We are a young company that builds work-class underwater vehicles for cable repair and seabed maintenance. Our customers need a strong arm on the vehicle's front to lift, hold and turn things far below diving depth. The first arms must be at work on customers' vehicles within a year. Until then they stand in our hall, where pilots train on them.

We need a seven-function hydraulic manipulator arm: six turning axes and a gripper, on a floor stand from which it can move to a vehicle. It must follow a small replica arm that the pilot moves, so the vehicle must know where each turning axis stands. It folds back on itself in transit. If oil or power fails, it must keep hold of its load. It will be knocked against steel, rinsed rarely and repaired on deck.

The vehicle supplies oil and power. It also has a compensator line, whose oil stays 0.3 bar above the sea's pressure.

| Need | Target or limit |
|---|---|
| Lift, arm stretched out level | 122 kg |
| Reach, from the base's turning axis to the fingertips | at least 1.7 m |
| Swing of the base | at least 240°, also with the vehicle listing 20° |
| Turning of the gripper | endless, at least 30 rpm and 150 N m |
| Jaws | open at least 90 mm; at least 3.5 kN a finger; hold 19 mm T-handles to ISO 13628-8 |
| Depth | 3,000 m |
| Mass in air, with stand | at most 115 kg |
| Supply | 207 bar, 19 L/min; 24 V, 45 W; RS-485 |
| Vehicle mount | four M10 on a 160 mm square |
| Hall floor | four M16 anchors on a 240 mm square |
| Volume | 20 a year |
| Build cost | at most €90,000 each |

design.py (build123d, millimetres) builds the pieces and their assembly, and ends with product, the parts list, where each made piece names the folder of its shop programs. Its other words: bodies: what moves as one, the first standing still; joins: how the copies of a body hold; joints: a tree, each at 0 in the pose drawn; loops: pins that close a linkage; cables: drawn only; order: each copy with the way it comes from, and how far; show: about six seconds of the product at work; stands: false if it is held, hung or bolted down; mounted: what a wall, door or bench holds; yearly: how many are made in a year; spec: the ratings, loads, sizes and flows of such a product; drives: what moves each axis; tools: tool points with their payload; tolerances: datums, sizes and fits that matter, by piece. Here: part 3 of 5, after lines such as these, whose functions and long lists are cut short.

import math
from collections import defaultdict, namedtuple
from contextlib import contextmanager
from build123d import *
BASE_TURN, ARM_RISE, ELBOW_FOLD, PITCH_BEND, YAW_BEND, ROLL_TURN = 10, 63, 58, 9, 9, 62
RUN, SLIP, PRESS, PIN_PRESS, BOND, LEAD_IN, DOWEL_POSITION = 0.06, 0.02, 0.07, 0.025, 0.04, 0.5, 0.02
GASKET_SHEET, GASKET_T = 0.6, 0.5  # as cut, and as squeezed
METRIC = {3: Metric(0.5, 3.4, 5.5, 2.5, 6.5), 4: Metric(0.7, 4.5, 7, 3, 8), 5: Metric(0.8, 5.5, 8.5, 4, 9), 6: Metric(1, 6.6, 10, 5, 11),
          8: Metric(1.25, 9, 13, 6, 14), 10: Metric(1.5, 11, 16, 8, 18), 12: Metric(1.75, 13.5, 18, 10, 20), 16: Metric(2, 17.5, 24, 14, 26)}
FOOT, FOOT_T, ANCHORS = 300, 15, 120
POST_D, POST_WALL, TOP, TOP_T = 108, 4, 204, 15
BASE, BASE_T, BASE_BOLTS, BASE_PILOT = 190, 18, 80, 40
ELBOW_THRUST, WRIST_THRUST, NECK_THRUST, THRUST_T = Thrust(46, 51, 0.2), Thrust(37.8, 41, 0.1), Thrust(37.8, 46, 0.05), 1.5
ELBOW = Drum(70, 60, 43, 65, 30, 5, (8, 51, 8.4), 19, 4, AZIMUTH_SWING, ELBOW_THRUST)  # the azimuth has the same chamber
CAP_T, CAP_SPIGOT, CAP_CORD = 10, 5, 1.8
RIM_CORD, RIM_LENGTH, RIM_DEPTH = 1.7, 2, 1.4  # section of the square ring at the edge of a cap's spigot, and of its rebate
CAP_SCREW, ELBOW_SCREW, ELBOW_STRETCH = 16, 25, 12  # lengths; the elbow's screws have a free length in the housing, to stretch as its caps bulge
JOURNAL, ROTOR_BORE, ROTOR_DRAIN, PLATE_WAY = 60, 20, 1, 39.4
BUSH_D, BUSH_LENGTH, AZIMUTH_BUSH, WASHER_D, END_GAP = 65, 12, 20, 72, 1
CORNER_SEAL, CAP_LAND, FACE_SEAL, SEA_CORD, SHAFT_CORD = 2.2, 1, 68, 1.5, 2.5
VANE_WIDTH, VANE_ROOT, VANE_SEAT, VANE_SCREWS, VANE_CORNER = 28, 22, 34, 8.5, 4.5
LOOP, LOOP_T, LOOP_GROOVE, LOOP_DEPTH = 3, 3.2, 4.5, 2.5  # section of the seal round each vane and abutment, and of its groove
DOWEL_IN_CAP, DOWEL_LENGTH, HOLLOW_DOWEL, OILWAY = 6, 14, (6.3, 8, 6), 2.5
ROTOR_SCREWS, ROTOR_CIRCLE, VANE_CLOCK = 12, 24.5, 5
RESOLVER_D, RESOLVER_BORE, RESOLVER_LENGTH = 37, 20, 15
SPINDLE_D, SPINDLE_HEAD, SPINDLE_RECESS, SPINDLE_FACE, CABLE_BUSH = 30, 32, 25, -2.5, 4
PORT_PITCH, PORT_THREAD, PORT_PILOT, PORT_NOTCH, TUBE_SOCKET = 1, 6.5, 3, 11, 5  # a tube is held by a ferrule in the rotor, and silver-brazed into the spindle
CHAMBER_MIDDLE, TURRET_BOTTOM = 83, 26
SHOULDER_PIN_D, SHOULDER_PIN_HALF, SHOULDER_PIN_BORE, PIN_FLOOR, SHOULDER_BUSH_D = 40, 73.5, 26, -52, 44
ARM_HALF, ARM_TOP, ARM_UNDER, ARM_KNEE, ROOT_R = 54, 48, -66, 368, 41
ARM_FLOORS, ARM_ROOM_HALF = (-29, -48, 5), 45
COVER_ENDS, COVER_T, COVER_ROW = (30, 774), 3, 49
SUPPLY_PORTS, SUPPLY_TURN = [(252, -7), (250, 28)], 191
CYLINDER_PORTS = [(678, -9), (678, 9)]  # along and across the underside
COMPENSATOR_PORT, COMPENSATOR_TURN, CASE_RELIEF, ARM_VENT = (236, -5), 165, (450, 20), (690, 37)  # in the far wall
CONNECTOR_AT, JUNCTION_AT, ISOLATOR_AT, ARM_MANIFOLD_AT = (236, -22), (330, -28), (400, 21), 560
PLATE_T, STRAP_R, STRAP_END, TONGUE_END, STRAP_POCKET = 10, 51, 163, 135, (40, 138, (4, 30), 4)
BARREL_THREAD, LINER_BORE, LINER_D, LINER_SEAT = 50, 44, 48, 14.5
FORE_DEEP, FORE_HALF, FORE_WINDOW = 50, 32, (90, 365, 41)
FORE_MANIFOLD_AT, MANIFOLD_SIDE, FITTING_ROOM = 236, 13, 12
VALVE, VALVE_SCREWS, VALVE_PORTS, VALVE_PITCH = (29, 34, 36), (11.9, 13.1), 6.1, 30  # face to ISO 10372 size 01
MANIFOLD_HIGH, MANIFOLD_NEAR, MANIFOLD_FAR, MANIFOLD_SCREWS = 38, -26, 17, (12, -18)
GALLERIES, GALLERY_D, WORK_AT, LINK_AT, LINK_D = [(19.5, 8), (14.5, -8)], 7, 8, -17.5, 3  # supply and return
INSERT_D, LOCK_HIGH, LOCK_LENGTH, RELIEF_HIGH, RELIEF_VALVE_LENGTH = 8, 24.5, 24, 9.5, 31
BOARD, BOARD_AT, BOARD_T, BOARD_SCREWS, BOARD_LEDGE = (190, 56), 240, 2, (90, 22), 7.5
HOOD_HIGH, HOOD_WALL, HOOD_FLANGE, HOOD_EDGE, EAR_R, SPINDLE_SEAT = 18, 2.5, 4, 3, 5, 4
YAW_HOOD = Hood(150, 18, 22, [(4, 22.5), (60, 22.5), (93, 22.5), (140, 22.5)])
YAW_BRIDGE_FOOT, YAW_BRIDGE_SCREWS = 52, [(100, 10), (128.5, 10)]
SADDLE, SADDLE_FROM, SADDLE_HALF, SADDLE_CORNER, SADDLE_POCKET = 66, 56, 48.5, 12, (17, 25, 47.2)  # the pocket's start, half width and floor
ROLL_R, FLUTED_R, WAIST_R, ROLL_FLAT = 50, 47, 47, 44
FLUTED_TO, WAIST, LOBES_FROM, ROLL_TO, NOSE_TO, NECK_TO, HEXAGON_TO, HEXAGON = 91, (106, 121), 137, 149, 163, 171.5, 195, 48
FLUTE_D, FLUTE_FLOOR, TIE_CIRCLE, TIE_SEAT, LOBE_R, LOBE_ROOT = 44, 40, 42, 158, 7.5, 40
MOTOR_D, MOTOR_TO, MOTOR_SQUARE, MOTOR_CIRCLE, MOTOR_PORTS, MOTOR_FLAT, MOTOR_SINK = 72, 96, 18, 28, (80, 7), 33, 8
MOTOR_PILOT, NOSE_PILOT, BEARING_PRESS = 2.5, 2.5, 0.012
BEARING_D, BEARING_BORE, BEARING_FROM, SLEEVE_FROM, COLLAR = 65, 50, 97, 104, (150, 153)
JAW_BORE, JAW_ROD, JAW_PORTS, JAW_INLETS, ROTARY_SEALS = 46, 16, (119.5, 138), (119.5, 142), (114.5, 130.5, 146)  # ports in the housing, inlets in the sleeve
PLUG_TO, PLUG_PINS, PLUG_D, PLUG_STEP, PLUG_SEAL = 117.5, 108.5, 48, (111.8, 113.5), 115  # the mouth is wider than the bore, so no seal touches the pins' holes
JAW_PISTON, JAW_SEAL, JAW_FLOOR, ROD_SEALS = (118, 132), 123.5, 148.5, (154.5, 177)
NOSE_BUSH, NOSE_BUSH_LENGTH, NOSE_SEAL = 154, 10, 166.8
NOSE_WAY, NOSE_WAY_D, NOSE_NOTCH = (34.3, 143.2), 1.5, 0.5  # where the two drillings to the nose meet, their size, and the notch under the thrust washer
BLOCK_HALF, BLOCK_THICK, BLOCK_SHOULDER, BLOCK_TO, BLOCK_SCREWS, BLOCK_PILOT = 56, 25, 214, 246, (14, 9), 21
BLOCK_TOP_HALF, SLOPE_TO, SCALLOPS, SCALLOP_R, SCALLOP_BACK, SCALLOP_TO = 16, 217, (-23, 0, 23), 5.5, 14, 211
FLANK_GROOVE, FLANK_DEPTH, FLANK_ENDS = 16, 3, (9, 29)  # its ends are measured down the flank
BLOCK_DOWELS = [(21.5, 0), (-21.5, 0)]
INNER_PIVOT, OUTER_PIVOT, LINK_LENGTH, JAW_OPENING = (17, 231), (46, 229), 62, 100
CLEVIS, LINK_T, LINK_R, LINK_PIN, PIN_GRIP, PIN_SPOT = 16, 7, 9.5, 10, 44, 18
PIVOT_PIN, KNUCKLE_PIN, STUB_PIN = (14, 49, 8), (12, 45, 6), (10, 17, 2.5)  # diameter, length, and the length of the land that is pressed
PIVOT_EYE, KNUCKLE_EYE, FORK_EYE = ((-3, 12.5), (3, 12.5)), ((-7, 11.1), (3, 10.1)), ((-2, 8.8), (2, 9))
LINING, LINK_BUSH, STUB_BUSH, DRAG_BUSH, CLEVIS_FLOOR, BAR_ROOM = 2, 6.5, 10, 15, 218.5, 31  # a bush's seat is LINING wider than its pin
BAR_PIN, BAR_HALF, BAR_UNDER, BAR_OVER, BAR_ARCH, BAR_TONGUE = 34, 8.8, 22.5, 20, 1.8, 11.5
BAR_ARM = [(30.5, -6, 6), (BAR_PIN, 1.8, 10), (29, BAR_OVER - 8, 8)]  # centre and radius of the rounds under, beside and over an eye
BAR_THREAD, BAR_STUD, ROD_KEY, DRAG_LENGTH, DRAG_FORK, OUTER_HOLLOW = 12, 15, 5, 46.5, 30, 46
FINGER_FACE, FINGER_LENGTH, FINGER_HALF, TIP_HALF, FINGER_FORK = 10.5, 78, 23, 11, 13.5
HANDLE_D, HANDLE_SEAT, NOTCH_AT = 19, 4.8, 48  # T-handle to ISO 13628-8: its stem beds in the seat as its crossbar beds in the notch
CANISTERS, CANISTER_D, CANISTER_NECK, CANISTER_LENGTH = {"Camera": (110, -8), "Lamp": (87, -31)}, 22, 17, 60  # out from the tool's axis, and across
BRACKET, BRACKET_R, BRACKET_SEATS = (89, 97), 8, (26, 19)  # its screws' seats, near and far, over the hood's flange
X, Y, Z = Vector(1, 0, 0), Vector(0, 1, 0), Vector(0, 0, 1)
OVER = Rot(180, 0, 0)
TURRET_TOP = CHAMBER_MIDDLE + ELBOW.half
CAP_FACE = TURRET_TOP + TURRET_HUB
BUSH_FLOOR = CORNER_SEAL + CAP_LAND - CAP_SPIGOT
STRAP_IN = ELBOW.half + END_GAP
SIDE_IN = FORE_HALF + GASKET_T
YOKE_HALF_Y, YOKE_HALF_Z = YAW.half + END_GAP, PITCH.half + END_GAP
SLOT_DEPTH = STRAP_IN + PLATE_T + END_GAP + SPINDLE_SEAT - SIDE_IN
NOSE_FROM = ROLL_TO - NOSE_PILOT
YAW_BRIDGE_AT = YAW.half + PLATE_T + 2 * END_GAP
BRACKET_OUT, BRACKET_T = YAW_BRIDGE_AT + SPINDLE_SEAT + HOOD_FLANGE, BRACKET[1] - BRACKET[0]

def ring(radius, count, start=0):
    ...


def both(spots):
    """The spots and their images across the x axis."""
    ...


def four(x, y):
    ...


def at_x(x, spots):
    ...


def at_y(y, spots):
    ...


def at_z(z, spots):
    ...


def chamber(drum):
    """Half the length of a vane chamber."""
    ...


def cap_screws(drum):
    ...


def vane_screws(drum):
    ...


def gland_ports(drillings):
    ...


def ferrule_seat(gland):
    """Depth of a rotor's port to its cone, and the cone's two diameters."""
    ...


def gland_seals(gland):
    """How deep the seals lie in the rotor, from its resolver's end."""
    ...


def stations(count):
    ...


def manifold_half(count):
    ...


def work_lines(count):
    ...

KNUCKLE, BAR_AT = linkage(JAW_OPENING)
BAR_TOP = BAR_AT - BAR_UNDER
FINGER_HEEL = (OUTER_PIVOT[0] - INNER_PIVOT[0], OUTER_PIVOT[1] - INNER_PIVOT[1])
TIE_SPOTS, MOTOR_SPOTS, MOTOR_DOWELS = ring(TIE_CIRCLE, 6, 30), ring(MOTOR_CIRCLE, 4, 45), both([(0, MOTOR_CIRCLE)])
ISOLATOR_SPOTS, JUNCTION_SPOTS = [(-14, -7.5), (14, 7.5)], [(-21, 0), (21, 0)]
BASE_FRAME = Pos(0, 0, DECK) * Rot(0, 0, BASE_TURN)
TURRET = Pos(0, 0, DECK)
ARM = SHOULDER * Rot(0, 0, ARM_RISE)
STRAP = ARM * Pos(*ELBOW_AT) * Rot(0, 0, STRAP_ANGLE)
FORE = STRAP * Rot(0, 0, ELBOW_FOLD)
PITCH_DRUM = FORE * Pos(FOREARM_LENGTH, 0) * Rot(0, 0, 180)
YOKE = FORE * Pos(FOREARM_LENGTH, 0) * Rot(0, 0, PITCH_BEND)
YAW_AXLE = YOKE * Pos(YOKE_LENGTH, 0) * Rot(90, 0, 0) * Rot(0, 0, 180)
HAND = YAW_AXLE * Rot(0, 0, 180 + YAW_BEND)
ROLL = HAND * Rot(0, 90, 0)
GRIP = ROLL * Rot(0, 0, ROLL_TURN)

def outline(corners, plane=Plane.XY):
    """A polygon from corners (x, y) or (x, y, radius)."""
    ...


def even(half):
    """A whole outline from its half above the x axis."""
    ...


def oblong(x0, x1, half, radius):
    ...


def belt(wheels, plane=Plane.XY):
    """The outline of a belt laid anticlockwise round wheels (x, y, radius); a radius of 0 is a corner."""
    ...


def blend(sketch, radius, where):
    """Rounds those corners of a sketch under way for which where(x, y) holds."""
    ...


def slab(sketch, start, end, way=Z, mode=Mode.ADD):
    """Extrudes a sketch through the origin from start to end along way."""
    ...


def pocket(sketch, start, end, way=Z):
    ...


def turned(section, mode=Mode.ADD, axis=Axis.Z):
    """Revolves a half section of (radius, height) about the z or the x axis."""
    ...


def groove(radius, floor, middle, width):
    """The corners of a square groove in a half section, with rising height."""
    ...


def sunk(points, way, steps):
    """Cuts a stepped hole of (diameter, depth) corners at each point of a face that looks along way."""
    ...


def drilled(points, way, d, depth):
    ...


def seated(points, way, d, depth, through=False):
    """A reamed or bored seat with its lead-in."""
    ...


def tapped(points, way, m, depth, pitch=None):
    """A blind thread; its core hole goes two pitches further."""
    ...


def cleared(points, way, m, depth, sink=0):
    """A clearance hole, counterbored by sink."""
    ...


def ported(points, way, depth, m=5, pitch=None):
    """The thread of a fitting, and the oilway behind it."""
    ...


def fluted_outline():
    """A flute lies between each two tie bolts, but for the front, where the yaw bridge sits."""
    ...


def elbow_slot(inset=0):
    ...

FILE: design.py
def make_camera_bracket():
    """Straddles the yaw hood; x is across the hood, toward the near side, and y = 0 is the hood's flange."""
    camera, lamp = [(-across, out - BRACKET_OUT) for out, across in CANISTERS.values()]
    gap, over, ear, (near, far), r = YAW_HOOD.half + 0.5, HOOD_HIGH - HOOD_FLANGE + 0.5, YAW_HOOD.ears[2][1], BRACKET_SEATS, BRACKET_R
    with BuildPart() as bracket:
        slab(outline([(gap, over, 3.2), (gap, 0), (ear + 4, 0), (lamp[0] + r, lamp[1] - 8, r), (lamp[0] + r, near, r - 0.1), (camera[0] + r, near, 3.2),
                      (camera[0] + r, camera[1] + r, r - 0.1), (camera[0] - r, camera[1] + r, r - 0.1), (camera[0] - r, far, r), (-ear - 4, far, 1), (-ear - 4, 0), (-gap, 0), (-gap, over, 3.2)]), 0, BRACKET_T)
        drilled(at_z(0, [camera, lamp]), -Z, 10, BRACKET_T)  # M10 x 1 through
        for x, seat in zip((ear, -ear), BRACKET_SEATS):
            cleared(at_y(seat, [(x, BRACKET_T / 2)]), Y, 4, seat)
    return bracket.part


# ---------------------------------------------------------------- roll unit
def roll_housing_section():
    land, motor, pilot = JOURNAL / 2 + 0.05, MOTOR_D / 2, (WASHER_D + 1 - RUN) / 2
    seals = [corner for z in ROTARY_SEALS[::-1] for corner in groove(land, JOURNAL / 2 + 2, z, 3.3)[::-1]]
    return [(motor + LEAD_IN, SADDLE), (FLUTED_R, SADDLE), (FLUTED_R, FLUTED_TO), (ROLL_R - 1, FLUTED_TO), (ROLL_R, FLUTED_TO + 1), (ROLL_R, WAIST[0]), (WAIST_R, WAIST[0]), (WAIST_R, WAIST[1]),
            (ROLL_R - 1, WAIST[1]), (ROLL_R, WAIST[1] + 1), (ROLL_R, NOSE_FROM), (pilot, NOSE_FROM), (pilot, ROLL_TO - 0.3), (pilot - 0.3, ROLL_TO),
            (land, ROLL_TO), *seals, (land, SLEEVE_FROM + 1), (31.5, SLEEVE_FROM + 1), (31.5, SLEEVE_FROM),
            (BEARING_D / 2, SLEEVE_FROM), (BEARING_D / 2, MOTOR_TO + 0.5), (motor, MOTOR_TO + 0.5), (motor, SADDLE + LEAD_IN)]


def lobed_outline():
    """Each lobe takes a tie bolt."""
    with BuildSketch() as lobes:
        Circle(LOBE_ROOT)
        with Locations(*TIE_SPOTS):
            Circle(LOBE_R)
        blend(lobes, 4.5, lambda x, y: abs(math.hypot(x, y) - LOBE_ROOT) < 0.01 and min(math.dist((x, y), spot) for spot in TIE_SPOTS) < LOBE_R + 0.5)
    return lobes.sketch


def make_roll_housing():
    way_x, way_z = NOSE_WAY
    with BuildPart() as housing:
        turned(roll_housing_section())
        with BuildSketch() as flutes:
            Circle(ROLL_R)
            add(fluted_outline(), mode=Mode.SUBTRACT)
        pocket(flutes.sketch, SADDLE, FLUTED_TO)
        with BuildSketch() as waste:  # the front stays full, under the yaw bridge
            Circle(ROLL_R + 1)
            add(lobed_outline(), mode=Mode.SUBTRACT)
            add(outline(even([(0, TIE_SPOTS[0][1]), (ROLL_FLAT, TIE_SPOTS[0][1])])), mode=Mode.SUBTRACT)
        pocket(waste.sketch, LOBES_FROM, NOSE_FROM)
        pocket(outline(even([(ROLL_FLAT, 30), (ROLL_R + 1, 30)])), SADDLE, ROLL_TO)  # seat of the yaw bridge
        cleared(at_z(ROLL_TO, TIE_SPOTS), Z, 6, ROLL_TO - SADDLE)
        ported(at_x(ROLL_FLAT, [(0, z) for z in JAW_PORTS]), X, ROLL_FLAT - JOURNAL / 2 + 1)
        drilled(at_x(ROLL_FLAT, [(side * MOTOR_PORTS[1], MOTOR_PORTS[0]) for side in (1, -1)]), X, FITTING_ROOM, 12)  # the fittings screw into the motor
        tapped(at_x(ROLL_FLAT, [(y, z) for z, y in both(YAW_BRIDGE_SCREWS)]), X, 4, 7)
        # The compensator's oil passes from the yaw bridge to the thrust washers and the nose bush
        drilled(at_x(ROLL_FLAT, [(0, way_z)]), X, NOSE_WAY_D, ROLL_FLAT - way_x - 0.2)
        drilled(at_z(ROLL_TO, [(way_x, 0)]), Z, NOSE_WAY_D, ROLL_TO - way_z + 1)
        pocket(outline(oblong(way_x - OILWAY / 2, ROLL_FLAT, OILWAY / 2, 1.2)), ROLL_TO - NOSE_NOTCH, ROLL_TO)
    return housing.part


def nose_section():
    land, room, floor = JOURNAL / 2 + 0.15, WASHER_D / 2 + 0.5, NOSE_BUSH + NOSE_BUSH_LENGTH + 0.2
    return [(room + 0.3, NOSE_FROM), (ROLL_R, NOSE_FROM), (ROLL_R, NOSE_TO), (35, NOSE_TO), (35, NECK_TO - 3), (34, NECK_TO - 2), (land, NECK_TO - 2),
            *groove(land, JOURNAL / 2 + 2, NOSE_SEAL, 3.3)[::-1], (land, floor), (BUSH_D / 2, floor),
            (BUSH_D / 2, NOSE_BUSH + LEAD_IN), (BUSH_D / 2 + LEAD_IN, NOSE_BUSH), (room, NOSE_BUSH), (room, NOSE_FROM + 0.3)]


def make_roll_nose():
    """Holds the sleeve's front bush and sea seal."""
    with BuildPart() as nose:
        turned(nose_section())
        slab(lobed_outline(), NOSE_FROM, NECK_TO, mode=Mode.INTERSECT)
        cleared(at_z(NECK_TO, TIE_SPOTS), Z, 6, NECK_TO - NOSE_FROM, sink=NECK_TO - TIE_SEAT)
    return nose.part


def sleeve_section():
    r, bore, rod, pilot = (JOURNAL - RUN) / 2, JAW_BORE / 2, JAW_ROD / 2, BLOCK_PILOT / 2 - 0.15
    feeds = [corner for port, inlet in zip(JAW_PORTS, JAW_INLETS) for corner in groove(r, r - 1, (port + inlet) / 2, inlet - port + 3)]
    return [(PLUG_D / 2 + LEAD_IN, SLEEVE_FROM), (r - 1, SLEEVE_FROM), (r, SLEEVE_FROM + 1), *feeds, (r, COLLAR[0]), (35, COLLAR[0]), (35, COLLAR[1]), (r, COLLAR[1]), (r, NECK_TO - 1), (r - 1, NECK_TO),
            (r - 1, HEXAGON_TO), (pilot, HEXAGON_TO), (pilot, HEXAGON_TO + 2.5), (pilot - LEAD_IN, HEXAGON_TO + 3), (rod, HEXAGON_TO + 3), (rod, JAW_FLOOR + LEAD_IN),
            (rod + LEAD_IN, JAW_FLOOR), (bore, JAW_FLOOR), (bore, PLUG_STEP[1]), (PLUG_D / 2, PLUG_STEP[0]), (PLUG_D / 2, SLEEVE_FROM + LEAD_IN)]


def make_roll_sleeve():
    with BuildPart() as sleeve:
        turned(sleeve_section())
        with BuildSketch() as waste:
            Circle(JOURNAL)
            RegularPolygon(HEXAGON / 2, 6, major_radius=False, mode=Mode.SUBTRACT)
        pocket(waste.sketch, NECK_TO, HEXAGON_TO)
        tapped(at_z(HEXAGON_TO, four(*BLOCK_SCREWS)), Z, 8, 13)
        drilled(at_z(HEXAGON_TO, BLOCK_DOWELS), Z, 6, DOWEL_LENGTH / 2 + 0.5)
        for spot in ring(1, 6):
            drilled([Vector(spot) * JOURNAL / 2 + Z * PLUG_PINS], Vector(spot), 6, 8)
        drilled(at_y(JOURNAL / 2, [(0, z) for z in JAW_INLETS]), Y, OILWAY, 8)
    return sleeve.part


def plug_section():
    r, mouth, seat = (JAW_BORE - RUN) / 2, (PLUG_D - RUN) / 2, (BEARING_BORE + BEARING_PRESS) / 2
    return [(0, BEARING_FROM), (seat - LEAD_IN, BEARING_FROM), (seat, BEARING_FROM + LEAD_IN), (seat, SLEEVE_FROM), (mouth, SLEEVE_FROM), (mouth, PLUG_STEP[0] - 0.1), (r, PLUG_STEP[0] + 0.9),
            *groove(r, JAW_BORE / 2 - 1.4, PLUG_SEAL, 2.4), (r, PLUG_TO - 0.3), (r - 0.3, PLUG_TO), (0, PLUG_TO)]


def drive_plug(section):
    """Closes the jaw cylinder, carries the ball bearing and takes the motor's square shaft."""
    with BuildPart() as plug:
        turned(section)
        pocket(outline(oblong(-MOTOR_SQUARE / 2, MOTOR_SQUARE / 2, MOTOR_SQUARE / 2, 3.2)), BEARING_FROM, BEARING_FROM + 14)
        for spot in ring(1, 6):
            drilled([Vector(spot) * PLUG_D / 2 + Z * PLUG_PINS], Vector(spot), 6, 9)
    return plug.part


def make_drive_plug():
    return drive_plug(plug_section())


def make_thrust_washer():
    with BuildPart() as washer:
        turned([(JOURNAL / 2 + 0.25, 0), (WASHER_D / 2, 0), (WASHER_D / 2, END_GAP - 0.05), (JOURNAL / 2 + 0.25, END_GAP - 0.05)])
    return washer.part


def jaw_piston_section():
    r, rod, thread, (top, under), tip = (JAW_BORE - RUN) / 2, (JAW_ROD - RUN) / 2, BAR_THREAD / 2, JAW_PISTON, BAR_TOP + BAR_STUD
    return [(0, top), (r - 2, top), (r - 2, JAW_SEAL - 3), (r, JAW_SEAL - 3), *groove(r, JAW_BORE / 2 - 2, JAW_SEAL, 3.3), (r, JAW_SEAL + 3), (r - 1.5, JAW_SEAL + 3), (r - 1.5, under),
            (rod, under), *[corner for z in ROD_SEALS for corner in groove(rod, JAW_ROD / 2 - 1.4, z, 2.4)], (rod, BAR_TOP - 0.3), (rod - 0.3, BAR_TOP),
            (thread - 1, BAR_TOP), (thread - 1, BAR_TOP + 3), (thread, BAR_TOP + 3), (thread, tip - 1), (thread - 1, tip), (0, tip)]

def make_jaw_piston():
    """Its rod ends in M12 x 1.5, and is screwed into the T-bar by a key from the front."""
    with BuildPart() as piston:
        turned(jaw_piston_section())
        drilled(at_z(BAR_TOP + BAR_STUD, [(0, 0)]), Z, ROD_KEY + 0.1, ROD_KEY + 1.5)
        with BuildSketch(Plane.XY.offset(BAR_TOP + BAR_STUD)):
            RegularPolygon(ROD_KEY / 2, 6, major_radius=False)
        extrude(amount=-ROD_KEY, mode=Mode.SUBTRACT)
    return piston.part


# ---------------------------------------------------------------- gripper
def flank_grooves():
    """The two ends of the middle line of the ball that grooves each flank."""
    top = Vector(HEXAGON / 2 + 2, 0, HEXAGON_TO)
    down = (Vector(BLOCK_HALF, 0, BLOCK_SHOULDER) - top).normalized()
    ends = [top + down * along + Y.cross(down) * (FLANK_GROOVE / 2 - FLANK_DEPTH) for along in FLANK_ENDS]
    return [[end.rotate(Axis.Z, turn) for end in ends] for turn in (0, 180)]


def make_gripper_block():
    pivots = lambda spot: [spot, (-spot[0], spot[1])]
    with BuildPart() as block:
        half = [(HEXAGON / 2 + 2, HEXAGON_TO), (BLOCK_HALF, BLOCK_SHOULDER, 3), (BLOCK_HALF, BLOCK_TO - 3, 11), (INNER_PIVOT[0] + 10, BLOCK_TO, 20)]
        slab(outline(half + [(-x, z, *r) for x, z, *r in half[::-1]], Plane.XZ), -BLOCK_THICK, BLOCK_THICK, Y)
        shoulders = even([(HEXAGON_TO, BLOCK_TOP_HALF), (SLOPE_TO, BLOCK_THICK), (BLOCK_TO, BLOCK_THICK)])
        slab(outline(shoulders, Plane.ZY), -BLOCK_HALF, BLOCK_HALF, X, Mode.INTERSECT)
        pocket(outline(even([(-60, CLEVIS), (60, CLEVIS)])), CLEVIS_FLOOR, BLOCK_TO)
        pocket(outline(oblong(-BAR_ROOM, BAR_ROOM, CLEVIS, 6.5)), BAR_TOP - 1.5, BLOCK_TO)  # room for the T-bar and the inner links' eyes
        seated(at_z(HEXAGON_TO, [(0, 0)]), -Z, BLOCK_PILOT, 3.5)
        drilled(at_z(HEXAGON_TO, [(0, 0)]), -Z, JAW_ROD + 0.5, 20)
        drilled(at_z(HEXAGON_TO, BLOCK_DOWELS), -Z, 6, DOWEL_LENGTH / 2)
        cleared(at_z(BAR_TOP - 1.5, four(*BLOCK_SCREWS)), Z, 8, 20, sink=BAR_TOP - 1.5 - HEXAGON_TO - 5)
        for side in (1, -1):
            with BuildSketch() as scallops:  # in the shoulder
                with Locations(*[(x, side * BLOCK_THICK) for x in SCALLOPS]):
                    SlotOverall(2 * (BLOCK_THICK - SCALLOP_BACK), 2 * SCALLOP_R - 0.01, rotation=90)
            pocket(scallops.sketch, HEXAGON_TO, SCALLOP_TO)
            drilled(at_y(side * BLOCK_THICK, pivots(OUTER_PIVOT)), Y * side, PIN_SPOT, BLOCK_THICK - PIN_GRIP / 2)
        for start, end in flank_grooves():
            with BuildSketch(Plane(start, x_dir=end - start, z_dir=Y)) as capsule:
                SlotCenterPoint(((end - start).length / 2, 0), (0, 0), FLANK_GROOVE)
                split(bisect_by=Plane.XZ)
            revolve(capsule.sketch, Axis(start, end - start), mode=Mode.SUBTRACT)
        drilled(at_y(BLOCK_THICK, pivots(OUTER_PIVOT)), Y, LINK_PIN, 2 * BLOCK_THICK)
        seated(at_y(BLOCK_THICK, pivots(INNER_PIVOT)), Y, PIVOT_PIN[0], 2 * BLOCK_THICK)
    return block.part


def make_t_bar():
    """Its hub slides between the two pivot pins, and its arms arch over them; z = 0 is the line of its eyes."""
    hub, eye = INNER_PIVOT[0] - PIVOT_PIN[0] / 2 - 0.1, INNER_PIVOT[0] + PIVOT_PIN[0] / 2 + 0.5
    with BuildPart() as bar:
        slab(belt(BAR_ARM + [(-x, z, r) for x, z, r in BAR_ARM[::-1]], Plane.XZ), -BAR_HALF, BAR_HALF, Y)
        slab(outline(even([(-hub, BAR_HALF), (hub, BAR_HALF)])), -BAR_UNDER, 0)
        arch = [(hub, -BAR_UNDER), (eye, -BAR_UNDER), (eye, BAR_ARCH, 7), (hub, BAR_ARCH, 7)]
        sweep = [(eye - 1.2, -BAR_UNDER), (2 * BAR_PIN, -BAR_UNDER), (2 * BAR_PIN, BAR_OVER + 3), (eye - 11.5, BAR_OVER + 3), (eye - 1.2, 4.5)]  # of the drag link's fork
        for side in (1, -1):
            pocket(outline([(side * x, *rest) for x, *rest in arch], Plane.XZ), -BAR_HALF, BAR_HALF, Y)
            for face in (1, -1):
                pocket(outline([(side * x, z) for x, z in sweep], Plane.XZ), BAR_TONGUE / 2, BAR_HALF, Y * face)
        drilled(at_y(BAR_HALF, [(BAR_PIN, 0), (-BAR_PIN, 0)]), Y, STUB_PIN[0] + LINING, 2 * BAR_HALF)
        tapped(at_z(-BAR_UNDER, [(0, 0)]), -Z, BAR_THREAD, BAR_STUD + 2.5, 1.5)
        drilled(at_z(BAR_OVER, [(0, 0)]), Z, ROD_KEY + 1.5, BAR_OVER + BAR_UNDER)
    return bar.part


def dog_bone(length, eyes, half):
    """A link's outline, from a pivot at the origin along x; an eye is one round (x, radius), or two with a belt about them."""
    with BuildSketch() as bone:
        add(outline(even([(0, half), (length, half)])))
        for pin, rounds in zip((0, length), eyes):
            if len(rounds) > 1:
                add(belt([(pin + x, 0, radius) for x, radius in rounds]))
            else:
                with Locations((pin + rounds[0][0], 0)):
                    Circle(rounds[0][1])
        blend(bone, 12, lambda x, y: abs(abs(y) - half) < 0.01)
    return bone.sketch


def make_inner_link():
    """Both eyes are bushed; the knuckle's tapers, to clear the other jaw's when they shut."""
    with BuildPart() as link:
        slab(dog_bone(LINK_LENGTH, (PIVOT_EYE, KNUCKLE_EYE), 7), 0, LINK_T - 0.1)
        drilled(at_z(LINK_T, [(0, 0)]), Z, PIVOT_PIN[0] + LINING, LINK_T)
        drilled(at_z(LINK_T, [(LINK_LENGTH, 0)]), Z, KNUCKLE_PIN[0] + LINING, LINK_T)
    return link.part


def make_outer_link():
    """Hollow on its inner side, to clear the T-bar."""
    with BuildPart() as link:
        slab(belt([(0, 0, LINK_R), (LINK_LENGTH, 0, LINK_R)]), 0.1 - CLEVIS, CLEVIS - 0.1)
        pocket(outline(oblong(-20, OUTER_HOLLOW, BAR_HALF + 0.2, 5.5), Plane.XZ), -LINK_R, 1, Y)
        drilled(at_z(CLEVIS, [(0, 0), (LINK_LENGTH, 0)]), Z, LINK_PIN + LINING, 2 * CLEVIS)
    return link.part


def make_drag_link():
    """Forked over the T-bar's tongue, and bushed at the knuckle."""
    with BuildPart() as link:
        slab(dog_bone(DRAG_LENGTH, (FORK_EYE, [(0, LINK_R)]), 5.5), -BAR_HALF, BAR_HALF)
        pocket(outline(oblong(-20, DRAG_FORK, BAR_TONGUE / 2 + 0.15, 4.2), Plane.XZ), -LINK_R, LINK_R, Y)
        drilled(at_z(BAR_HALF, [(0, 0)]), Z, STUB_PIN[0], 2 * BAR_HALF)
        drilled(at_z(BAR_HALF, [(DRAG_LENGTH, 0)]), Z, KNUCKLE_PIN[0] + LINING, 2 * BAR_HALF)
    return link.part


def make_finger():
    """The origin is its inner pivot; it grips toward -x."""
    face, (heel, rise) = -FINGER_FACE, FINGER_HEEL
    with BuildPart() as finger:
        profile = [(face, -10, 8), (heel + 10, rise - 11, 9), (heel + 10, 6, 10), (8, 62, 20), (face + 8, FINGER_LENGTH, 3), (face, FINGER_LENGTH, 1),
                   (face, NOTCH_AT + 9), (face + 8, NOTCH_AT, 6.5), (face, NOTCH_AT - 9)]
        slab(outline(profile, Plane.XZ), -FINGER_HALF, FINGER_HALF, Y)
        taper = [(-20, FINGER_HALF), (27, FINGER_HALF), (48, TIP_HALF + 2, 8.5), (FINGER_LENGTH + 1, TIP_HALF)]
        slab(outline(even(taper), Plane.ZY), face, heel + 10, X, Mode.INTERSECT)
        pocket(outline(even([(-30, CLEVIS), (FINGER_FORK, CLEVIS)]), Plane.ZY), face, heel + 10, X)
        drilled(at_z(FINGER_LENGTH, [(face + HANDLE_SEAT - HANDLE_D / 2, 0)]), Z, HANDLE_D, FINGER_LENGTH - NOTCH_AT)
        seated(at_y(FINGER_HALF, [(0, 0)]), Y, KNUCKLE_PIN[0], 2 * FINGER_HALF)
        drilled(at_y(FINGER_HALF, [FINGER_HEEL]), Y, LINK_PIN, 2 * FINGER_HALF)
        drilled(at_y(FINGER_HALF, [(10, 20)]), Y, 9, 2 * FINGER_HALF)
        for side in (1, -1):
            drilled(at_y(side * FINGER_HALF, [FINGER_HEEL]), Y * side, PIN_SPOT, FINGER_HALF - PIN_GRIP / 2)
    return finger.part


def link_pin_section():
    r = (LINK_PIN - RUN) / 2
    return [(0, -3), (6.3, -3), (7, -2.3), (7, 0), (r, 0), *groove(r, 4.8, PIN_GRIP + 0.65, 1.1), (r, PIN_GRIP + 2.2), (r - LEAD_IN, PIN_GRIP + 2.7), (0, PIN_GRIP + 2.7)]  # groove for DIN 471 10 x 1


def make_link_pin():
    with BuildPart() as pin:
        turned(link_pin_section())
    return pin.part


def flush_pin_section(d, length, land):
    r, tight = (d - BOND) / 2, (d + PIN_PRESS) / 2
    return [(0, 0), (r - LEAD_IN, 0), (r, LEAD_IN), (r, length - land), (tight, length - land), (tight, length - LEAD_IN), (tight - LEAD_IN, length), (0, length)]


def flush_pin(d, length, land):
    """A pivot without a head. It runs in the bushes; its land is pressed into one side of the fork, and retaining compound beds its tip in the other."""
    with BuildPart() as pin:
        turned(flush_pin_section(d, length, land))
    return pin.part


def make_stub_pin():
    return flush_pin(*STUB_PIN)


def make_knuckle_pin():
    return flush_pin(*KNUCKLE_PIN)


def make_pivot_pin():
    return flush_pin(*PIVOT_PIN)


# ---------------------------------------------------------------- bought parts
def make_screw(m, length, high=None):
    """ISO 4762, or DIN 7984 with its lower head."""
    size, high = METRIC[m], high or m
    with BuildPart() as screw:
        turned([(0, -length), (m / 2 - 0.5, -length), (m / 2, 0.5 - length), (m / 2, 0), (size.head / 2, 0), (size.head / 2, high - 0.1 * m), (size.head / 2 - 0.1 * m, high), (0, high)])
        with BuildSketch(Plane.XY.offset(high)):
            RegularPolygon(size.key / 2, 6, major_radius=False)
        extrude(amount=-0.55 * high, mode=Mode.SUBTRACT)
    return screw.part


def make_button_screw(m, length):
    """ISO 7380."""
    with BuildPart() as screw:
        turned([(0, -length), (m / 2, -length), (m / 2, 0), (0.95 * m, 0), (0.95 * m, 0.1 * m), (0.75 * m, 0.35 * m), (0.4 * m, 0.55 * m), (0, 0.55 * m)])
        with BuildSketch(Plane.XY.offset(0.55 * m)):
            RegularPolygon(0.31 * m, 6, major_radius=False)
        extrude(amount=-0.35 * m, mode=Mode.SUBTRACT)
    return screw.part


def make_set_screw(m, length):
    """ISO 4026."""
    with BuildPart() as screw:
        turned([(0, -length), (0.38 * m, -length), (m / 2, 0.12 * m - length), (m / 2, 0), (0, 0)])
        with BuildSketch():
            RegularPolygon(m / 4, 6, major_radius=False)
        extrude(amount=-0.4 * m, mode=Mode.SUBTRACT)
    return screw.part


def hexagon(flats, start, end, plane=Plane.XY):
    with BuildSketch(plane.offset(start)) as section:
        RegularPolygon(flats / 2, 6, major_radius=False)
    extrude(section.sketch, end - start)


def make_nut(m, flats, height):
    with BuildPart() as nut:
        hexagon(flats, 0, height)
        drilled(at_z(height, [(0, 0)]), Z, m, height)
    return nut.part


def make_sleeve(bore, outside, length):
    """A washer, a wrapped bush, a hollow dowel, a rotary seal or a resolver's ring."""
    with BuildPart() as sleeve:
        turned([(bore / 2, 0), (outside / 2, 0), (outside / 2, length), (bore / 2, length)])
    return sleeve.part


def rim_seal_size(drum):
    bore = 2 * (drum.bore - RIM_DEPTH) - 0.2
    return bore, bore + 2 * RIM_CORD, RIM_CORD


def make_rim_seal(drum):
    """Drawn free. It is stretched onto its cap, and the housing's bore squeezes it until it fills the rebate."""
    return make_sleeve(*rim_seal_size(drum))


def make_back_up_ring(bore, thickness):
    """It opens at its scarf cut to pass over the land."""
    with BuildPart() as back_up:
        add(make_sleeve(bore, LINER_BORE, thickness))
        with Locations((bore / 2, 0, thickness / 2)):
            Box(10, 0.2, 10, rotation=(60, 0, 0), mode=Mode.SUBTRACT)
    return back_up.part


def make_dowel(d, length):
    with BuildPart() as dowel:
        Cylinder(d / 2, length, align=(Align.CENTER, Align.CENTER, Align.MIN))
        chamfer(dowel.edges().filter_by(GeomType.CIRCLE), 0.1 * d)
    return dowel.part


def make_diamond_pin(d, length):
    """Its outer half is relieved along x, and keeps two lands."""
    with BuildPart() as pin:
        add(make_dowel(d, length))
        with BuildSketch() as relief:
            Circle(d)
            add(outline([(0.45 * d, 0), (0, 0.75 * d), (-0.45 * d, 0), (0, -0.75 * d)]), mode=Mode.SUBTRACT)
        pocket(relief.sketch, length / 2, length)
    return pin.part


def make_pull_dowel():
    """ISO 8735: an M4 thread draws it out."""
    with BuildPart() as dowel:
        add(make_dowel(6, DOWEL_LENGTH))
        drilled(at_z(DOWEL_LENGTH, [(0, 0)]), Z, 4, 5)
    return dowel.part


def make_o_ring(bore, cord):
    with BuildPart() as seal:
        Torus((bore + cord) / 2, cord / 2)
    return seal.part


def make_circlip(floor, thickness, back, lug, gap):
    """DIN 471, sprung into a groove of that diameter."""
    with BuildPart() as clip:
        with BuildSketch():
            with Locations((0, 0.2 * back)):
                Circle(floor / 2 + 0.8 * back)
            Rectangle(gap + 1.6 * lug, floor / 2 + lug, align=(Align.CENTER, Align.MAX))
            Circle(floor / 2 + lug, mode=Mode.INTERSECT)
            Circle(floor / 2, mode=Mode.SUBTRACT)
            Rectangle(gap, floor, align=(Align.CENTER, Align.MAX), mode=Mode.SUBTRACT)
        extrude(amount=thickness)
    return clip.part


def make_shoulder_bush():
    with BuildPart() as bush:
        turned([(SHOULDER_PIN_D / 2, -2), (26.5, -2), (26.5, 0), (SHOULDER_BUSH_D / 2, 0), (SHOULDER_BUSH_D / 2, 14), (SHOULDER_PIN_D / 2, 14)])
    return bush.part


def make_bearing_ring(bore, outside):
    with BuildPart() as race:
        turned([(bore / 2, 0), (outside / 2, 0), (outside / 2, 7), (bore / 2, 7)])
        with Locations((0, 0, 3.5)):
            Torus((BEARING_D + BEARING_BORE) / 4, 1.95, mode=Mode.SUBTRACT)
    return race.part


def make_bearing_balls():
    pitch = (BEARING_D + BEARING_BORE) / 4
    with BuildPart() as balls:
        turned([(pitch - 0.6, 2.8), (pitch + 0.6, 2.8), (pitch + 0.6, 5.7), (pitch - 0.6, 5.7)])
        with Locations(*at_z(3.5, ring(pitch, 28))):
            Sphere(1.875)
    return balls.part


FITTING, LARGE_FITTING, SCREW_HEAD = 13, 18, 5  # from the port's face to the tube
SWIVEL, HOSE_STUD, MAIN_STUD, BARB, CYLINDER_FITTING = 18, 16, 34, 10, 46  # and to the hose
BURST_VALVE = 30  # from the cylinder's port to the hose fitting


def make_tube_fitting(m, stud, flats, length, tube):
    """A straight stud with its compression nut and ferrule."""
    with BuildPart() as fitting:
        turned([(0, -stud), (m / 2, -stud), (m / 2, 0), (0.4 * flats, 0), (0.4 * flats, length), (0, length)])
        hexagon(flats, 0, 0.4 * flats)
        hexagon(flats, length - 0.9 * flats, length)
        sunk(at_z(length, [(0, 0)]), Z, [(tube, 0), (tube, length - 3), (tube - 0.8, length - 3), (tube - 0.8, length + stud)])
    return fitting.part


def make_compression_screw(gland, flats):
    """It drives its ferrule into the port's cone, and the ferrule bites the tube."""
    (seat, core, pilot), r, bore, tip = ferrule_seat(gland), gland.m / 2, gland.tube / 2, 1.5 * PORT_PITCH - PORT_THREAD
    nose = -seat - (core - pilot) / 2
    with BuildPart() as screw:
        turned([(0, nose), (pilot / 2, nose), (core / 2 - 0.1, -seat - 0.1), (core / 2 - 0.1, tip), (r, tip), (r, 1), (0, 1)])
        hexagon(flats, 1, SCREW_HEAD)
        drilled(at_z(SCREW_HEAD, [(0, 0)]), Z, 2 * bore, SCREW_HEAD - nose)
    return screw.part


def make_fitting(m, stud, flats, ferrule, length, bore):
    """A straight stud with its ferrule or tail."""
    with BuildPart() as fitting:
        turned([(0, -stud), (m / 2, -stud), (m / 2, 0), (ferrule / 2, 0), (ferrule / 2, length), (0, length)])
        hexagon(flats, 0, flats / 2)
        drilled(at_z(length, [(0, 0)]), Z, bore, length + stud)
    return fitting.part


def make_burst_valve():
    """Sits between a port of the shoulder cylinder and its hose fitting, and shuts when the hose tears."""
    with BuildPart() as valve:
        turned([(0, -6.5), (4, -6.5), (4, 1), (0, 1)])
        hexagon(11, 0, BURST_VALVE)
        sunk(at_z(BURST_VALVE, [(0, 0)]), Z, [(8, 0), (8, 8), (4, 8), (4, BURST_VALVE + 6.5)])
    return valve.part


def make_cable_bush():
    r = CABLE_BUSH / 2 + 0.2
    with BuildPart() as bush:
        turned([(1, -HOOD_WALL), (r, -HOOD_WALL), (r, 0), (3.2, 0), (3.2, 1), (1.6, 3), (1, 3)])
    return bush.part


def make_slot_liner():
    """Edging strip round the slot in the elbow bridge and the side cover; z = 0 is the bridge's top."""
    with BuildPart() as liner:
        slab(elbow_slot(), -SLOT_DEPTH, 0)
        pocket(elbow_slot(1), -SLOT_DEPTH, 0)
    return liner.part


def make_expander():
    """A sleeve that a ball swages into the end of a drilling."""
    with BuildPart() as plug:
        turned([(0, -4.5), (1.7, -4.5), (2, -4.2), (2, -0.5), (1.4, -0.5), (1.4, -1.5), (0, -1)])
    return plug.part


def make_gallery_plug():
    with BuildPart() as plug:
        turned([(0, -8), (4, -8), (4, 0), (5.7, 0), (5.7, 3), (0, 3)])
        with BuildSketch(Plane.XY.offset(3)):
            RegularPolygon(2, 6, major_radius=False)
        extrude(amount=-4, mode=Mode.SUBTRACT)
    return plug.part


def make_drain_plug():
    with BuildPart() as plug:
        turned([(0, -8), (4, -8), (4, 0), (7.5, 0), (7.5, 3), (0, 3)])
        hexagon(12, 3, 10)
    return plug.part


def make_case_relief():
    with BuildPart() as valve:
        turned([(0, -9), (6, -9), (6, 0), (8, 0), (8, 14), (7, 15), (0, 15)])
        hexagon(17, 0, 6)
        drilled(at_z(-9, [(0, 0)]), -Z, 7, 12)
        drilled(at_x(8, [(0, 10)]), X, 4, 16)
    return valve.part


def banjo_eye(m, outside, high):
    """The ring of a banjo, with a gallery round its bolt at the height of the hose."""
    top = high + m / 2 + 1
    turned([(0, 0), (outside / 2, 0), (outside / 2, top), (0, top)])
    turned([(0, 0), (m / 2 + 0.1, 0), *groove(m / 2 + 0.1, m / 2 + 1.3, high, m / 2 + 1), (m / 2 + 0.1, top), (0, top)], Mode.SUBTRACT)


def make_banjo_bolt(m, high, stud, flats, nipple=0):
    """Only the bolt turns, so elbows can stand close together."""
    top, end = high + m / 2 + 1, max(stud, nipple)
    with BuildPart() as bolt:
        turned([(0, -end), *([(m / 2 - 2, -end), (m / 2 - 2, -stud)] if nipple else []), (m / 2, -stud), (m / 2, top), (0, top)])
        hexagon(flats, top, top + 0.4 * m + 1)
        drilled(at_z(-end, [(0, 0)]), -Z, m / 2, end + high + m / 4)
        drilled(at_x(m / 2, [(0, high)]), X, 0.4 * m, m)
    return bolt.part


CYLINDER_ELBOW = (12, 50)  # height of the hose's axis, and its reach


def make_cylinder_elbow():
    high, reach = CYLINDER_ELBOW
    with BuildPart() as elbow:
        across = Plane((0, 0, high), x_dir=Y, z_dir=X)
        revolve(outline([(0, 0), (4.5, 0), (4.5, 28), (5.75, 28), (5.75, reach), (0, reach)], Plane((0, 0, high), x_dir=Y, z_dir=-Z)), Axis((0, 0, high), X))
        hexagon(12, 14, 25, across)
        banjo_eye(8, 14, high)
        drilled(at_x(reach, [(0, high)]), X, 4, reach)
    return elbow.part


SUPPLY_ELBOW = (17, 24, 20, 62)  # height of the hose's axis, reach of the elbow, length of its bolt's nipple, length of a hose end


def make_supply_elbow():
    high, reach, *_ = SUPPLY_ELBOW
    with BuildPart() as elbow:
        revolve(outline([(0, 0), (8, 0), (8, reach - 10), (9, reach - 10), (9, reach + 9), (0, reach + 9)], Plane((0, 0, high), x_dir=Y, z_dir=-Z)), Axis((0, 0, high), X))
        banjo_eye(16, 24, high)
        drilled(at_x(reach + 9, [(0, high)]), X, 8, reach + 9)
    return elbow.part


def make_hose_end(ferrule):
    """Swivel nut, M18 x 1.5, and crimped ferrule."""
    length = SUPPLY_ELBOW[3]
    with BuildPart() as end:
        turned([(0, 0), (9.5, 0), (9.5, 19), (7, 19), (7, 24), (ferrule / 2 - 1, 24), (ferrule / 2, 26), (ferrule / 2, length - 2), (ferrule / 2 - 1, length), (0, length)])
        hexagon(22, 1, 17)
        sunk(at_z(0, [(0, 0)]), -Z, [(18, 0), (18, 9), (8, 9), (8, length)])
    return end.part


CONNECTOR = (14, 56)  # height of the cable's axis, and its reach


def make_connector():
    """Right-angle bulkhead connector with its mated plug and locking sleeve."""
    high, reach = CONNECTOR
    with BuildPart() as connector:
        turned([(0, -12), (6, -12), (6, 0), (9.5, 0), (9.5, high + 6), (7, high + 9), (0, high + 9)])
        revolve(outline([(0, 0), (8, 0), (8, 14), (11, 16), (11, reach - 4), (7, reach), (0, reach)], Plane((0, 0, high), x_dir=Y, z_dir=-Z)), Axis((0, 0, high), X))
    return connector.part


def make_servo_valve():
    long, wide, high = VALVE
    with BuildPart() as valve:
        slab(outline(oblong(-long / 2, long / 2, wide / 2, 2)), 0, 18)  # spool stage
        slab(outline(oblong(-long / 2 + 1, long / 2 - 1, 9.5, 3)), 18, high - 10)  # nozzle stage
        turned([(0, 0), (9, 0), (9, high - 2), (7, high), (0, high)])  # torque motor
        cleared(at_z(18, four(*VALVE_SCREWS)), Z, 3, 18, sink=4)
        drilled(at_z(0, ring(VALVE_PORTS, 4)), -Z, OILWAY, 6)
    return valve.part


def valve_insert(length, ports):
    """A body with a groove at each side port (depth, width); its expansion pin swages its lands into the bore."""
    r = INSERT_D / 2
    grooves = [corner for depth, width in ports for corner in groove(r, r - 1, -depth, width)]
    turned([(0, -length), (r - 0.3, -length), (r, 0.3 - length), *grooves, (r, -LEAD_IN), (2, -LEAD_IN), (2, -1), (0, -1)])


def make_lock_valve():
    """The servo valve feeds its inner groove, the supply its outer one, and the work line leaves by its nose."""
    with BuildPart() as valve:
        valve_insert(LOCK_LENGTH, [(MANIFOLD_FAR, 3), (MANIFOLD_FAR - GALLERIES[0][1], GALLERY_D)])
        drilled(at_z(-LOCK_LENGTH, [(0, 0)]), -Z, 3, LOCK_LENGTH - MANIFOLD_FAR + 1.5)
        drilled(at_x(INSERT_D / 2, [(0, -MANIFOLD_FAR)]), X, OILWAY, INSERT_D)
    return valve.part


def make_relief_valve():
    """It opens from its nose to its groove."""
    with BuildPart() as valve:
        valve_insert(RELIEF_VALVE_LENGTH, [(MANIFOLD_FAR - GALLERIES[1][1], GALLERY_D)])
        drilled(at_z(-RELIEF_VALVE_LENGTH, [(0, 0)]), -Z, 3, 3)
        drilled(at_x(INSERT_D / 2, [(0, GALLERIES[1][1] - MANIFOLD_FAR)]), X, 2, INSERT_D)
    return valve.part


ISOLATOR = (32, 8, 58)  # reach and height of its couplings, and height of its coil


def make_isolator():
    reach, ports, high = ISOLATOR
    with BuildPart() as valve:
        slab(outline(oblong(-20, 20, 14, 2)), 0, 18)
        turned([(0, 0), (11, 0), (11, high - 2), (9, high), (0, high)])
        with Locations((0, 0, ports)):
            Cylinder(6, 2 * reach, rotation=(0, 90, 0))
            Cylinder(3, 2 * reach, rotation=(0, 90, 0), mode=Mode.SUBTRACT)
        cleared(at_z(18, [(x, -z) for x, z in ISOLATOR_SPOTS]), Z, 4, 18)
    return valve.part


JUNCTION = (16, 10, 18)  # half length, half width, height


def make_junction():
    with BuildPart() as junction:
        slab(outline(oblong(-26, 26, JUNCTION[1], 3)), 0, 4)
        slab(outline(oblong(-JUNCTION[0], JUNCTION[0], JUNCTION[1], 2)), 0, JUNCTION[2])
        cleared(at_z(4, JUNCTION_SPOTS), Z, 4, 4)
    return junction.part


def make_motor_case():
    """Gear set and valve plates only: the roll housing is its case, and the roll sleeve's bearings are its own."""
    r, pilot = (MOTOR_D - RUN) / 2, (RESOLVER_D - RUN) / 2
    with BuildPart() as case:
        turned([(10.1, SADDLE - MOTOR_PILOT), (pilot, SADDLE - MOTOR_PILOT), (pilot, SADDLE), (r, SADDLE), (r, MOTOR_TO), (12.1, MOTOR_TO), (12.1, SADDLE + 8), (10.1, SADDLE + 8)])
        with BuildSketch() as slots:  # the pilot centres it, and the dowels take only its torque
            with Locations(*MOTOR_DOWELS):
                SlotOverall(7, 6, rotation=90)
        pocket(slots.sketch, SADDLE, SADDLE + DOWEL_LENGTH / 2 + 0.5)
        cleared(at_z(MOTOR_TO, MOTOR_SPOTS), Z, 5, MOTOR_TO - SADDLE, sink=MOTOR_SINK)
        sunk(at_x(MOTOR_D / 2, [(side * MOTOR_PORTS[1], MOTOR_PORTS[0]) for side in (1, -1)]), X, [(11, 0), (11, MOTOR_D / 2 - MOTOR_FLAT), (5, MOTOR_D / 2 - MOTOR_FLAT), (5, 11)])
    return case.part


def make_motor_shaft():
    half, stub, tail = (MOTOR_SQUARE - RUN) / 2, (RESOLVER_BORE - BOND) / 2, SADDLE - MOTOR_PILOT - RESOLVER_LENGTH
    with BuildPart() as shaft:
        turned([(0, tail), (stub, tail), (stub, SADDLE + 8.1), (12, SADDLE + 8.1), (12, MOTOR_TO + 0.5), (0, MOTOR_TO + 0.5)])
        slab(outline(oblong(-half, half, half, 3.5)), MOTOR_TO, BEARING_FROM + 13)
    return shaft.part


def make_canister():
    r, neck, end = CANISTER_D / 2, CANISTER_NECK / 2, CANISTER_LENGTH
    with BuildPart() as canister:
        turned([(0, -9), (5, -9), (5, 0), (neck, 0), (neck, 9), (r, 12), (r, end - 11), (r + 1.5, end - 9), (r + 1.5, end - 1), (r + 0.5, end), (r - 2, end), (r - 2, end - 2), (0, end - 2)])
    return canister.part


# ---------------------------------------------------------------- assembly, in the order in which it is built
PLACES, BODIES, STANDARD, DOWELS, LINK_BUSHES, JOINS, STEPS = defaultdict(list), defaultdict(list), {}, {}, {}, [], [[]]
UP_Y, ALONG_X = Rot(-90, 0, 0), Rot(0, 90, 0)  # turn a part's z axis to y, and to x


def listed(vector):
    return [round(value, 4) for value in vector]


def spot(frame, *point):
    return listed((frame * Pos(*point)).position)


def heading(frame, way=Z):
    return listed((frame * Pos(way)).position - frame.position)


def put(piece, body, places, way=Z, travel=40, join=None):
    """One step of assembly: the copies come in along way of their own frame; join is (copy, kind)."""
    places = places if isinstance(places, list) else [places]
    names = [f"{piece}-{len(PLACES[piece]) + k + 1}" for k in range(len(places))]
    PLACES[piece] += places
    BODIES[body] += names
    JOINS.extend([name, *join] for name in names if join)
    STEPS[-1].append({"put": names, "from": heading(places[0], way), "travel": travel})
    return names[-1]


def with_last(piece, body, place):
    """A further part of the bought unit that was put last."""
    name = put(piece, body, place)
    STEPS[-1].pop()
    STEPS[-1][-1]["put"].append(name)


@contextmanager
def built_aside(name, frame, way=Z, travel=150):
    STEPS.append([])
    yield
    steps = STEPS.pop()
    STEPS[-1] += [{"group": name, "steps": steps}, {"put": ["@" + name], "from": heading(frame, way), "travel": travel}]


def facing(frame, points, way=Z):
    return [frame * Location(Plane(point, z_dir=way)) for point in points]


def screws(m, length, body, frame, points, way=Z, kind="Screw", clear=10):
    name = f"{kind} M{m}x{length}"
    STANDARD[name] = {"Screw": "ISO4762", "Vane screw": "ISO4762", "Button screw": "ISO7380", "Set screw": "ISO4026"}[kind] + f" M{m}x{length}"
    put(name, body, facing(frame, points, way), travel=length + clear)


def dowels(d, length, body, frame, points, way, into):
    name = f"Dowel {d}x{length}"
    DOWELS[name] = d, length
    return put(name, body, facing(frame, points, way), travel=length + 10, join=(into, "press"))


def dowel_pair(d, length, body, frame, points, way, into):
    """A round pin, and a diamond pin whose relief lies toward it, so that their distance needn't match."""
    first, second = points
    dowels(d, length, body, frame, [first], way, into)
    put(f"Diamond pin {d}x{length}", body, frame * Location(Plane(second, x_dir=first - second, z_dir=way)), travel=length + 10, join=(into, "press"))


def hollow_dowels(body, frame, points, way):
    """They slip into both seats, and are shut in round their screws."""
    put("Hollow dowel", body, facing(frame, [point - way * HOLLOW_DOWEL[2] / 2 for point in points], way), travel=15)


def gasket(piece, body, face):
    """A gasket on that face, squeezed into its gap."""
    put(piece, body, face * Pos(0, 0, (GASKET_T - GASKET_SHEET) / 2))


def o_ring(bore, cord, body, place, way=Z):
    name = f"O-ring {bore:g}x{cord:g}"
    STANDARD[name] = f"ORING {bore:g}x{cord:g}"
    put(name, body, place, way)


def backed_ring(piece, bore, cord, body, frame, seal):
    """An O-ring between two scarf-cut back-up rings."""
    middle, room, thick = seal
    put(piece, body, frame * Pos(0, 0, middle - room / 2 - thick))
    o_ring(bore, cord, body, frame * Pos(0, 0, middle))
    put(piece, body, frame * Pos(0, 0, middle + room / 2))


def fittings(body, frame, points, way, piece="Tube fitting M5"):
    put(piece, body, facing(frame, points, way), travel=20)


def fit_banjos(piece, bolt, places):
    for place in places:
        put(piece, "upper arm", place)
        with_last(bolt, "upper arm", place)


def fit_resolver(place, way, seat, turning):
    """Both rings are set with retaining compound; seat is the (copy, body) that holds the outer one."""
    put("Resolver stator", seat[1], place, way, join=(seat[0], "glue"))
    with_last("Resolver rotor", turning, place)
    return f"Resolver rotor-{len(PLACES['Resolver rotor'])}"


def fit_cap(piece, drum, body, place, bush, face, way=Z, travel=90):
    """An end cap with its seals. bush is its piece and the height of its inner end; face is the height of the outer face, and the piece and sizes of its thrust ring."""
    with built_aside(f"{piece} {len(PLACES[piece]) + 1}", place, way, travel):
        cap = put(piece, body, place)
        put(bush[0], body, place * Pos(0, 0, bush[1]), join=(cap, "press"))
        put("Corner seal", body, place * Pos(0, 0, -CAP_SPIGOT), -Z, join=(cap, "press"))
        put(f"Rim seal {2 * drum.bore}", body, place * Pos(0, 0, -CAP_SPIGOT), -Z, join=(cap, "press"))
        if face:
            top, washer, thrust = face
            o_ring(FACE_SEAL, SHAFT_CORD, body, place * Pos(0, 0, top + END_GAP - 0.4 * SHAFT_CORD))
            put(washer, body, place * Pos(0, 0, top + END_GAP - thrust.play - THRUST_T))


def cap_bolts(drum, body, place, screw=CAP_SCREW):
    screws(drum.m, screw, body, place, at_z(CAP_T - drum.m, cap_screws(drum)))


def fit_loop(piece, body, frame):
    """The loop is stretched over its vane or abutment, like an O-ring."""
    put(piece, body, frame * Pos(0, LOOP_T / 2) * Rot(90, 0, 0))


def fit_vane(size, drum, body, frame):
    with built_aside(f"{size} vane {len(PLACES[size + ' vane']) + 1}", frame, X, 40):
        put(f"{size} vane", body, frame)
        fit_loop(f"{size} vane seal", body, frame)
    screws(5, 20, body, frame, at_x(VANE_SEAT, vane_screws(drum)), X, "Vane screw")


def fit_abutment(size, drum, body, frame, travel=130):
    with built_aside(f"{size} abutment {len(PLACES[size + ' abutment']) + 1}", frame, Z, travel):
        block = put(f"{size} abutment", body, frame)
        fit_loop(f"{size} abutment seal", body, frame)
        for side in (1, -1):
            dowels(drum.dowel[0], DOWEL_LENGTH, body, frame, at_z(side * (chamber(drum) - RUN / 2 + DOWEL_IN_CAP - DOWEL_LENGTH), both([drum.dowel[1:]])), Z * side, block)


def build_drum(size, drum, gland, body, frame, axle, axle_frame):
    """A vane actuator: its housing belongs to body, and its rotor to axle."""
    far, near = (frame * turn * Pos(0, 0, drum.half - CAP_T) for turn in (Location(), OVER))
    end, bush, face = drum.half + END_GAP, ("Journal bush", BUSH_FLOOR), (CAP_T, "Elbow thrust ring" if drum is ELBOW else "Wrist thrust ring", drum.thrust)
    screw = ELBOW_SCREW if drum is ELBOW else CAP_SCREW
    put(f"{size} housing", body, frame)
    fit_cap(f"{size} cap", drum, body, near, bush, face)
    cap_bolts(drum, body, near, screw)
    fit_abutment(size, drum, body, frame)
    with built_aside(f"{size} rotor", axle_frame):
        rotor = put(f"{size} rotor", axle, axle_frame)
        o_ring(ROTOR_BORE - 0.5, CAP_CORD, axle, [axle_frame * Pos(0, 0, depth - end) for depth in gland_seals(gland)])
        fittings(axle, axle_frame, at_z(end, gland_ports(gland.rotor)), Z, f"Compression screw M{gland.m}")
        fit_vane(size, drum, axle, axle_frame)
        inner = fit_resolver(axle_frame * Pos(0, 0, 1 - end), -Z, (rotor, axle), body)
    fit_cap(f"{size} cap", drum, body, far, bush, face)
    cap_bolts(drum, body, far, screw)
    return inner


def fit_bridge(piece, body, frame, resolver, spool, turn=0):
    place = frame * Rot(0, 0, turn)
    with built_aside(piece, frame, Z, 110):
        bridge = put(piece, body, frame)
        spindle = put(spool, body, place, -Z, join=(bridge, "press"))
        o_ring(27.5, 1.5, body, frame * Pos(0, 0, -3), -Z)
    JOINS.append([resolver, spindle, "glue"])


def fit_hood(piece, hood, body, frame, lengths, seal=None):
    gasket(seal or piece + " gasket", body, frame)
    put(piece, body, frame)
    for ear, length in zip(hood.ears, lengths):
        if length:
            screws(4, length, body, frame, at_z(HOOD_FLANGE, both([ear])), clear=hood.high + 10)


def fit_manifold(piece, functions, body, frame, way, ends):
    """A manifold with its valves and fittings; each function is its relief valve and the fitting of its work ports."""
    count = len(functions)
    with built_aside(piece, frame, way):
        block = put(piece, body, frame)
        put("Expander plug", body, facing(frame, at_y(0, [(x, LINK_AT) for x in work_lines(count)]), -Y), travel=10, join=(block, "crimp"))
        put("Lock valve", body, facing(frame, at_z(MANIFOLD_FAR, [(x, LOCK_HIGH) for x in work_lines(count)])), join=(block, "crimp"))
        for (relief, outlet), x in zip(functions, stations(count)):
            put(relief, body, facing(frame, at_z(MANIFOLD_FAR, [(x + side * WORK_AT, RELIEF_HIGH) for side in (-1, 1)])), join=(block, "crimp"))
            fittings(body, frame, at_z(MANIFOLD_NEAR, [(x + side * WORK_AT, LOCK_HIGH) for side in (-1, 1)]), -Z, outlet)
            put("Servo valve", body, frame * Pos(x, MANIFOLD_HIGH) * UP_Y)
        for end, closing in zip((-1, 1), ends):
            fittings(body, frame, at_x(end * manifold_half(count), GALLERIES), X * end, closing)
        screws(3, 20, body, frame, at_y(MANIFOLD_HIGH + 14, [(x + a, b) for x in stations(count) for a, b in four(*VALVE_SCREWS)]), Y)


def fit_pin(piece, grip, d, body, frame):
    """A headed pin across frame's origin, and its circlip."""
    put(piece, body, frame * Pos(0, 0, -grip / 2), -Z, grip + 20)
    put(f"Circlip {d}", body, frame * Pos(0, 0, grip / 2 + 0.15))


AZIMUTH = TURRET * Pos(0, 0, CHAMBER_MIDDLE) * Rot(0, 0, 90)
SENSOR_COVER = TURRET * Pos(0, 0, CAP_FACE)
TURRET_DECK = TURRET * Pos(0, 0, TURRET_TOP)
ARM_LID = ARM * Pos(0, ARM_TOP + GASKET_T) * UP_Y
ARM_MANIFOLD = ARM * Pos(ARM_MANIFOLD_AT, ARM_FLOORS[1], MANIFOLD_SIDE)
FORE_MANIFOLD = FORE * Pos(FORE_MANIFOLD_AT, -FORE_WINDOW[2], MANIFOLD_SIDE)

BOARD_FRAME = FORE * Pos(BOARD_AT, 0, SIDE_IN + BOARD_LEDGE) * OVER
ELBOW_BRIDGE = FORE * OVER * Pos(0, 0, STRAP_IN + PLATE_T + END_GAP)
PITCH_BRIDGE = PITCH_DRUM * OVER * Pos(0, 0, YOKE_HALF_Z + PLATE_T + END_GAP)
YAW_BRIDGE = HAND * OVER * Pos(0, 0, YAW_BRIDGE_AT)
STRAP_TOP, PITCH_TOP, YAW_TOP = STRAP * Pos(0, 0, ARM_HALF), YOKE * Pos(0, 0, YOKE_HALF_Z + PLATE_T), YAW_AXLE * Pos(0, 0, YOKE_HALF_Y + PLATE_T)
BRACKET_FRAME = ROLL * Pos(BRACKET_OUT, 0, BRACKET[0]) * Rot(0, 0, -90)
SUPPLY_ELBOWS = [ARM * Pos(*port, -ARM_HALF) * Rot(0, 0, SUPPLY_TURN) * OVER for port in SUPPLY_PORTS]
CONNECTOR_FRAME = ARM_LID * Pos(CONNECTOR_AT[0], -CONNECTOR_AT[1], COVER_T) * Rot(0, 0, 180)
CYLINDER_ELBOWS = [ARM * Pos(x, ARM_UNDER, z) * Rot(90, 0, 180) for x, z in CYLINDER_PORTS]
COMPENSATOR_ELBOW = ARM * Pos(*COMPENSATOR_PORT, ARM_HALF) * Rot(0, 0, COMPENSATOR_TURN)
ELBOW_AXLE = STRAP * Rot(0, 0, VANE_CLOCK)
SIDES = (Location(), OVER)  # far and near
JAWS = {"left": GRIP, "right": GRIP * Rot(0, 0, 180)}
HEEL = (KNUCKLE[0] + FINGER_HEEL[0], KNUCKLE[1] + FINGER_HEEL[1])


def build_pedestal():
    put("Pedestal foot", "base", Rot(0, 0, BASE_TURN))
    put("Pedestal post", "base", Pos(0, 0, FOOT_T), join=("Pedestal foot-1", "weld"))
    put("Pedestal top", "base", BASE_FRAME * Pos(0, 0, -BASE_T - TOP_T), join=("Pedestal post-1", "weld"))
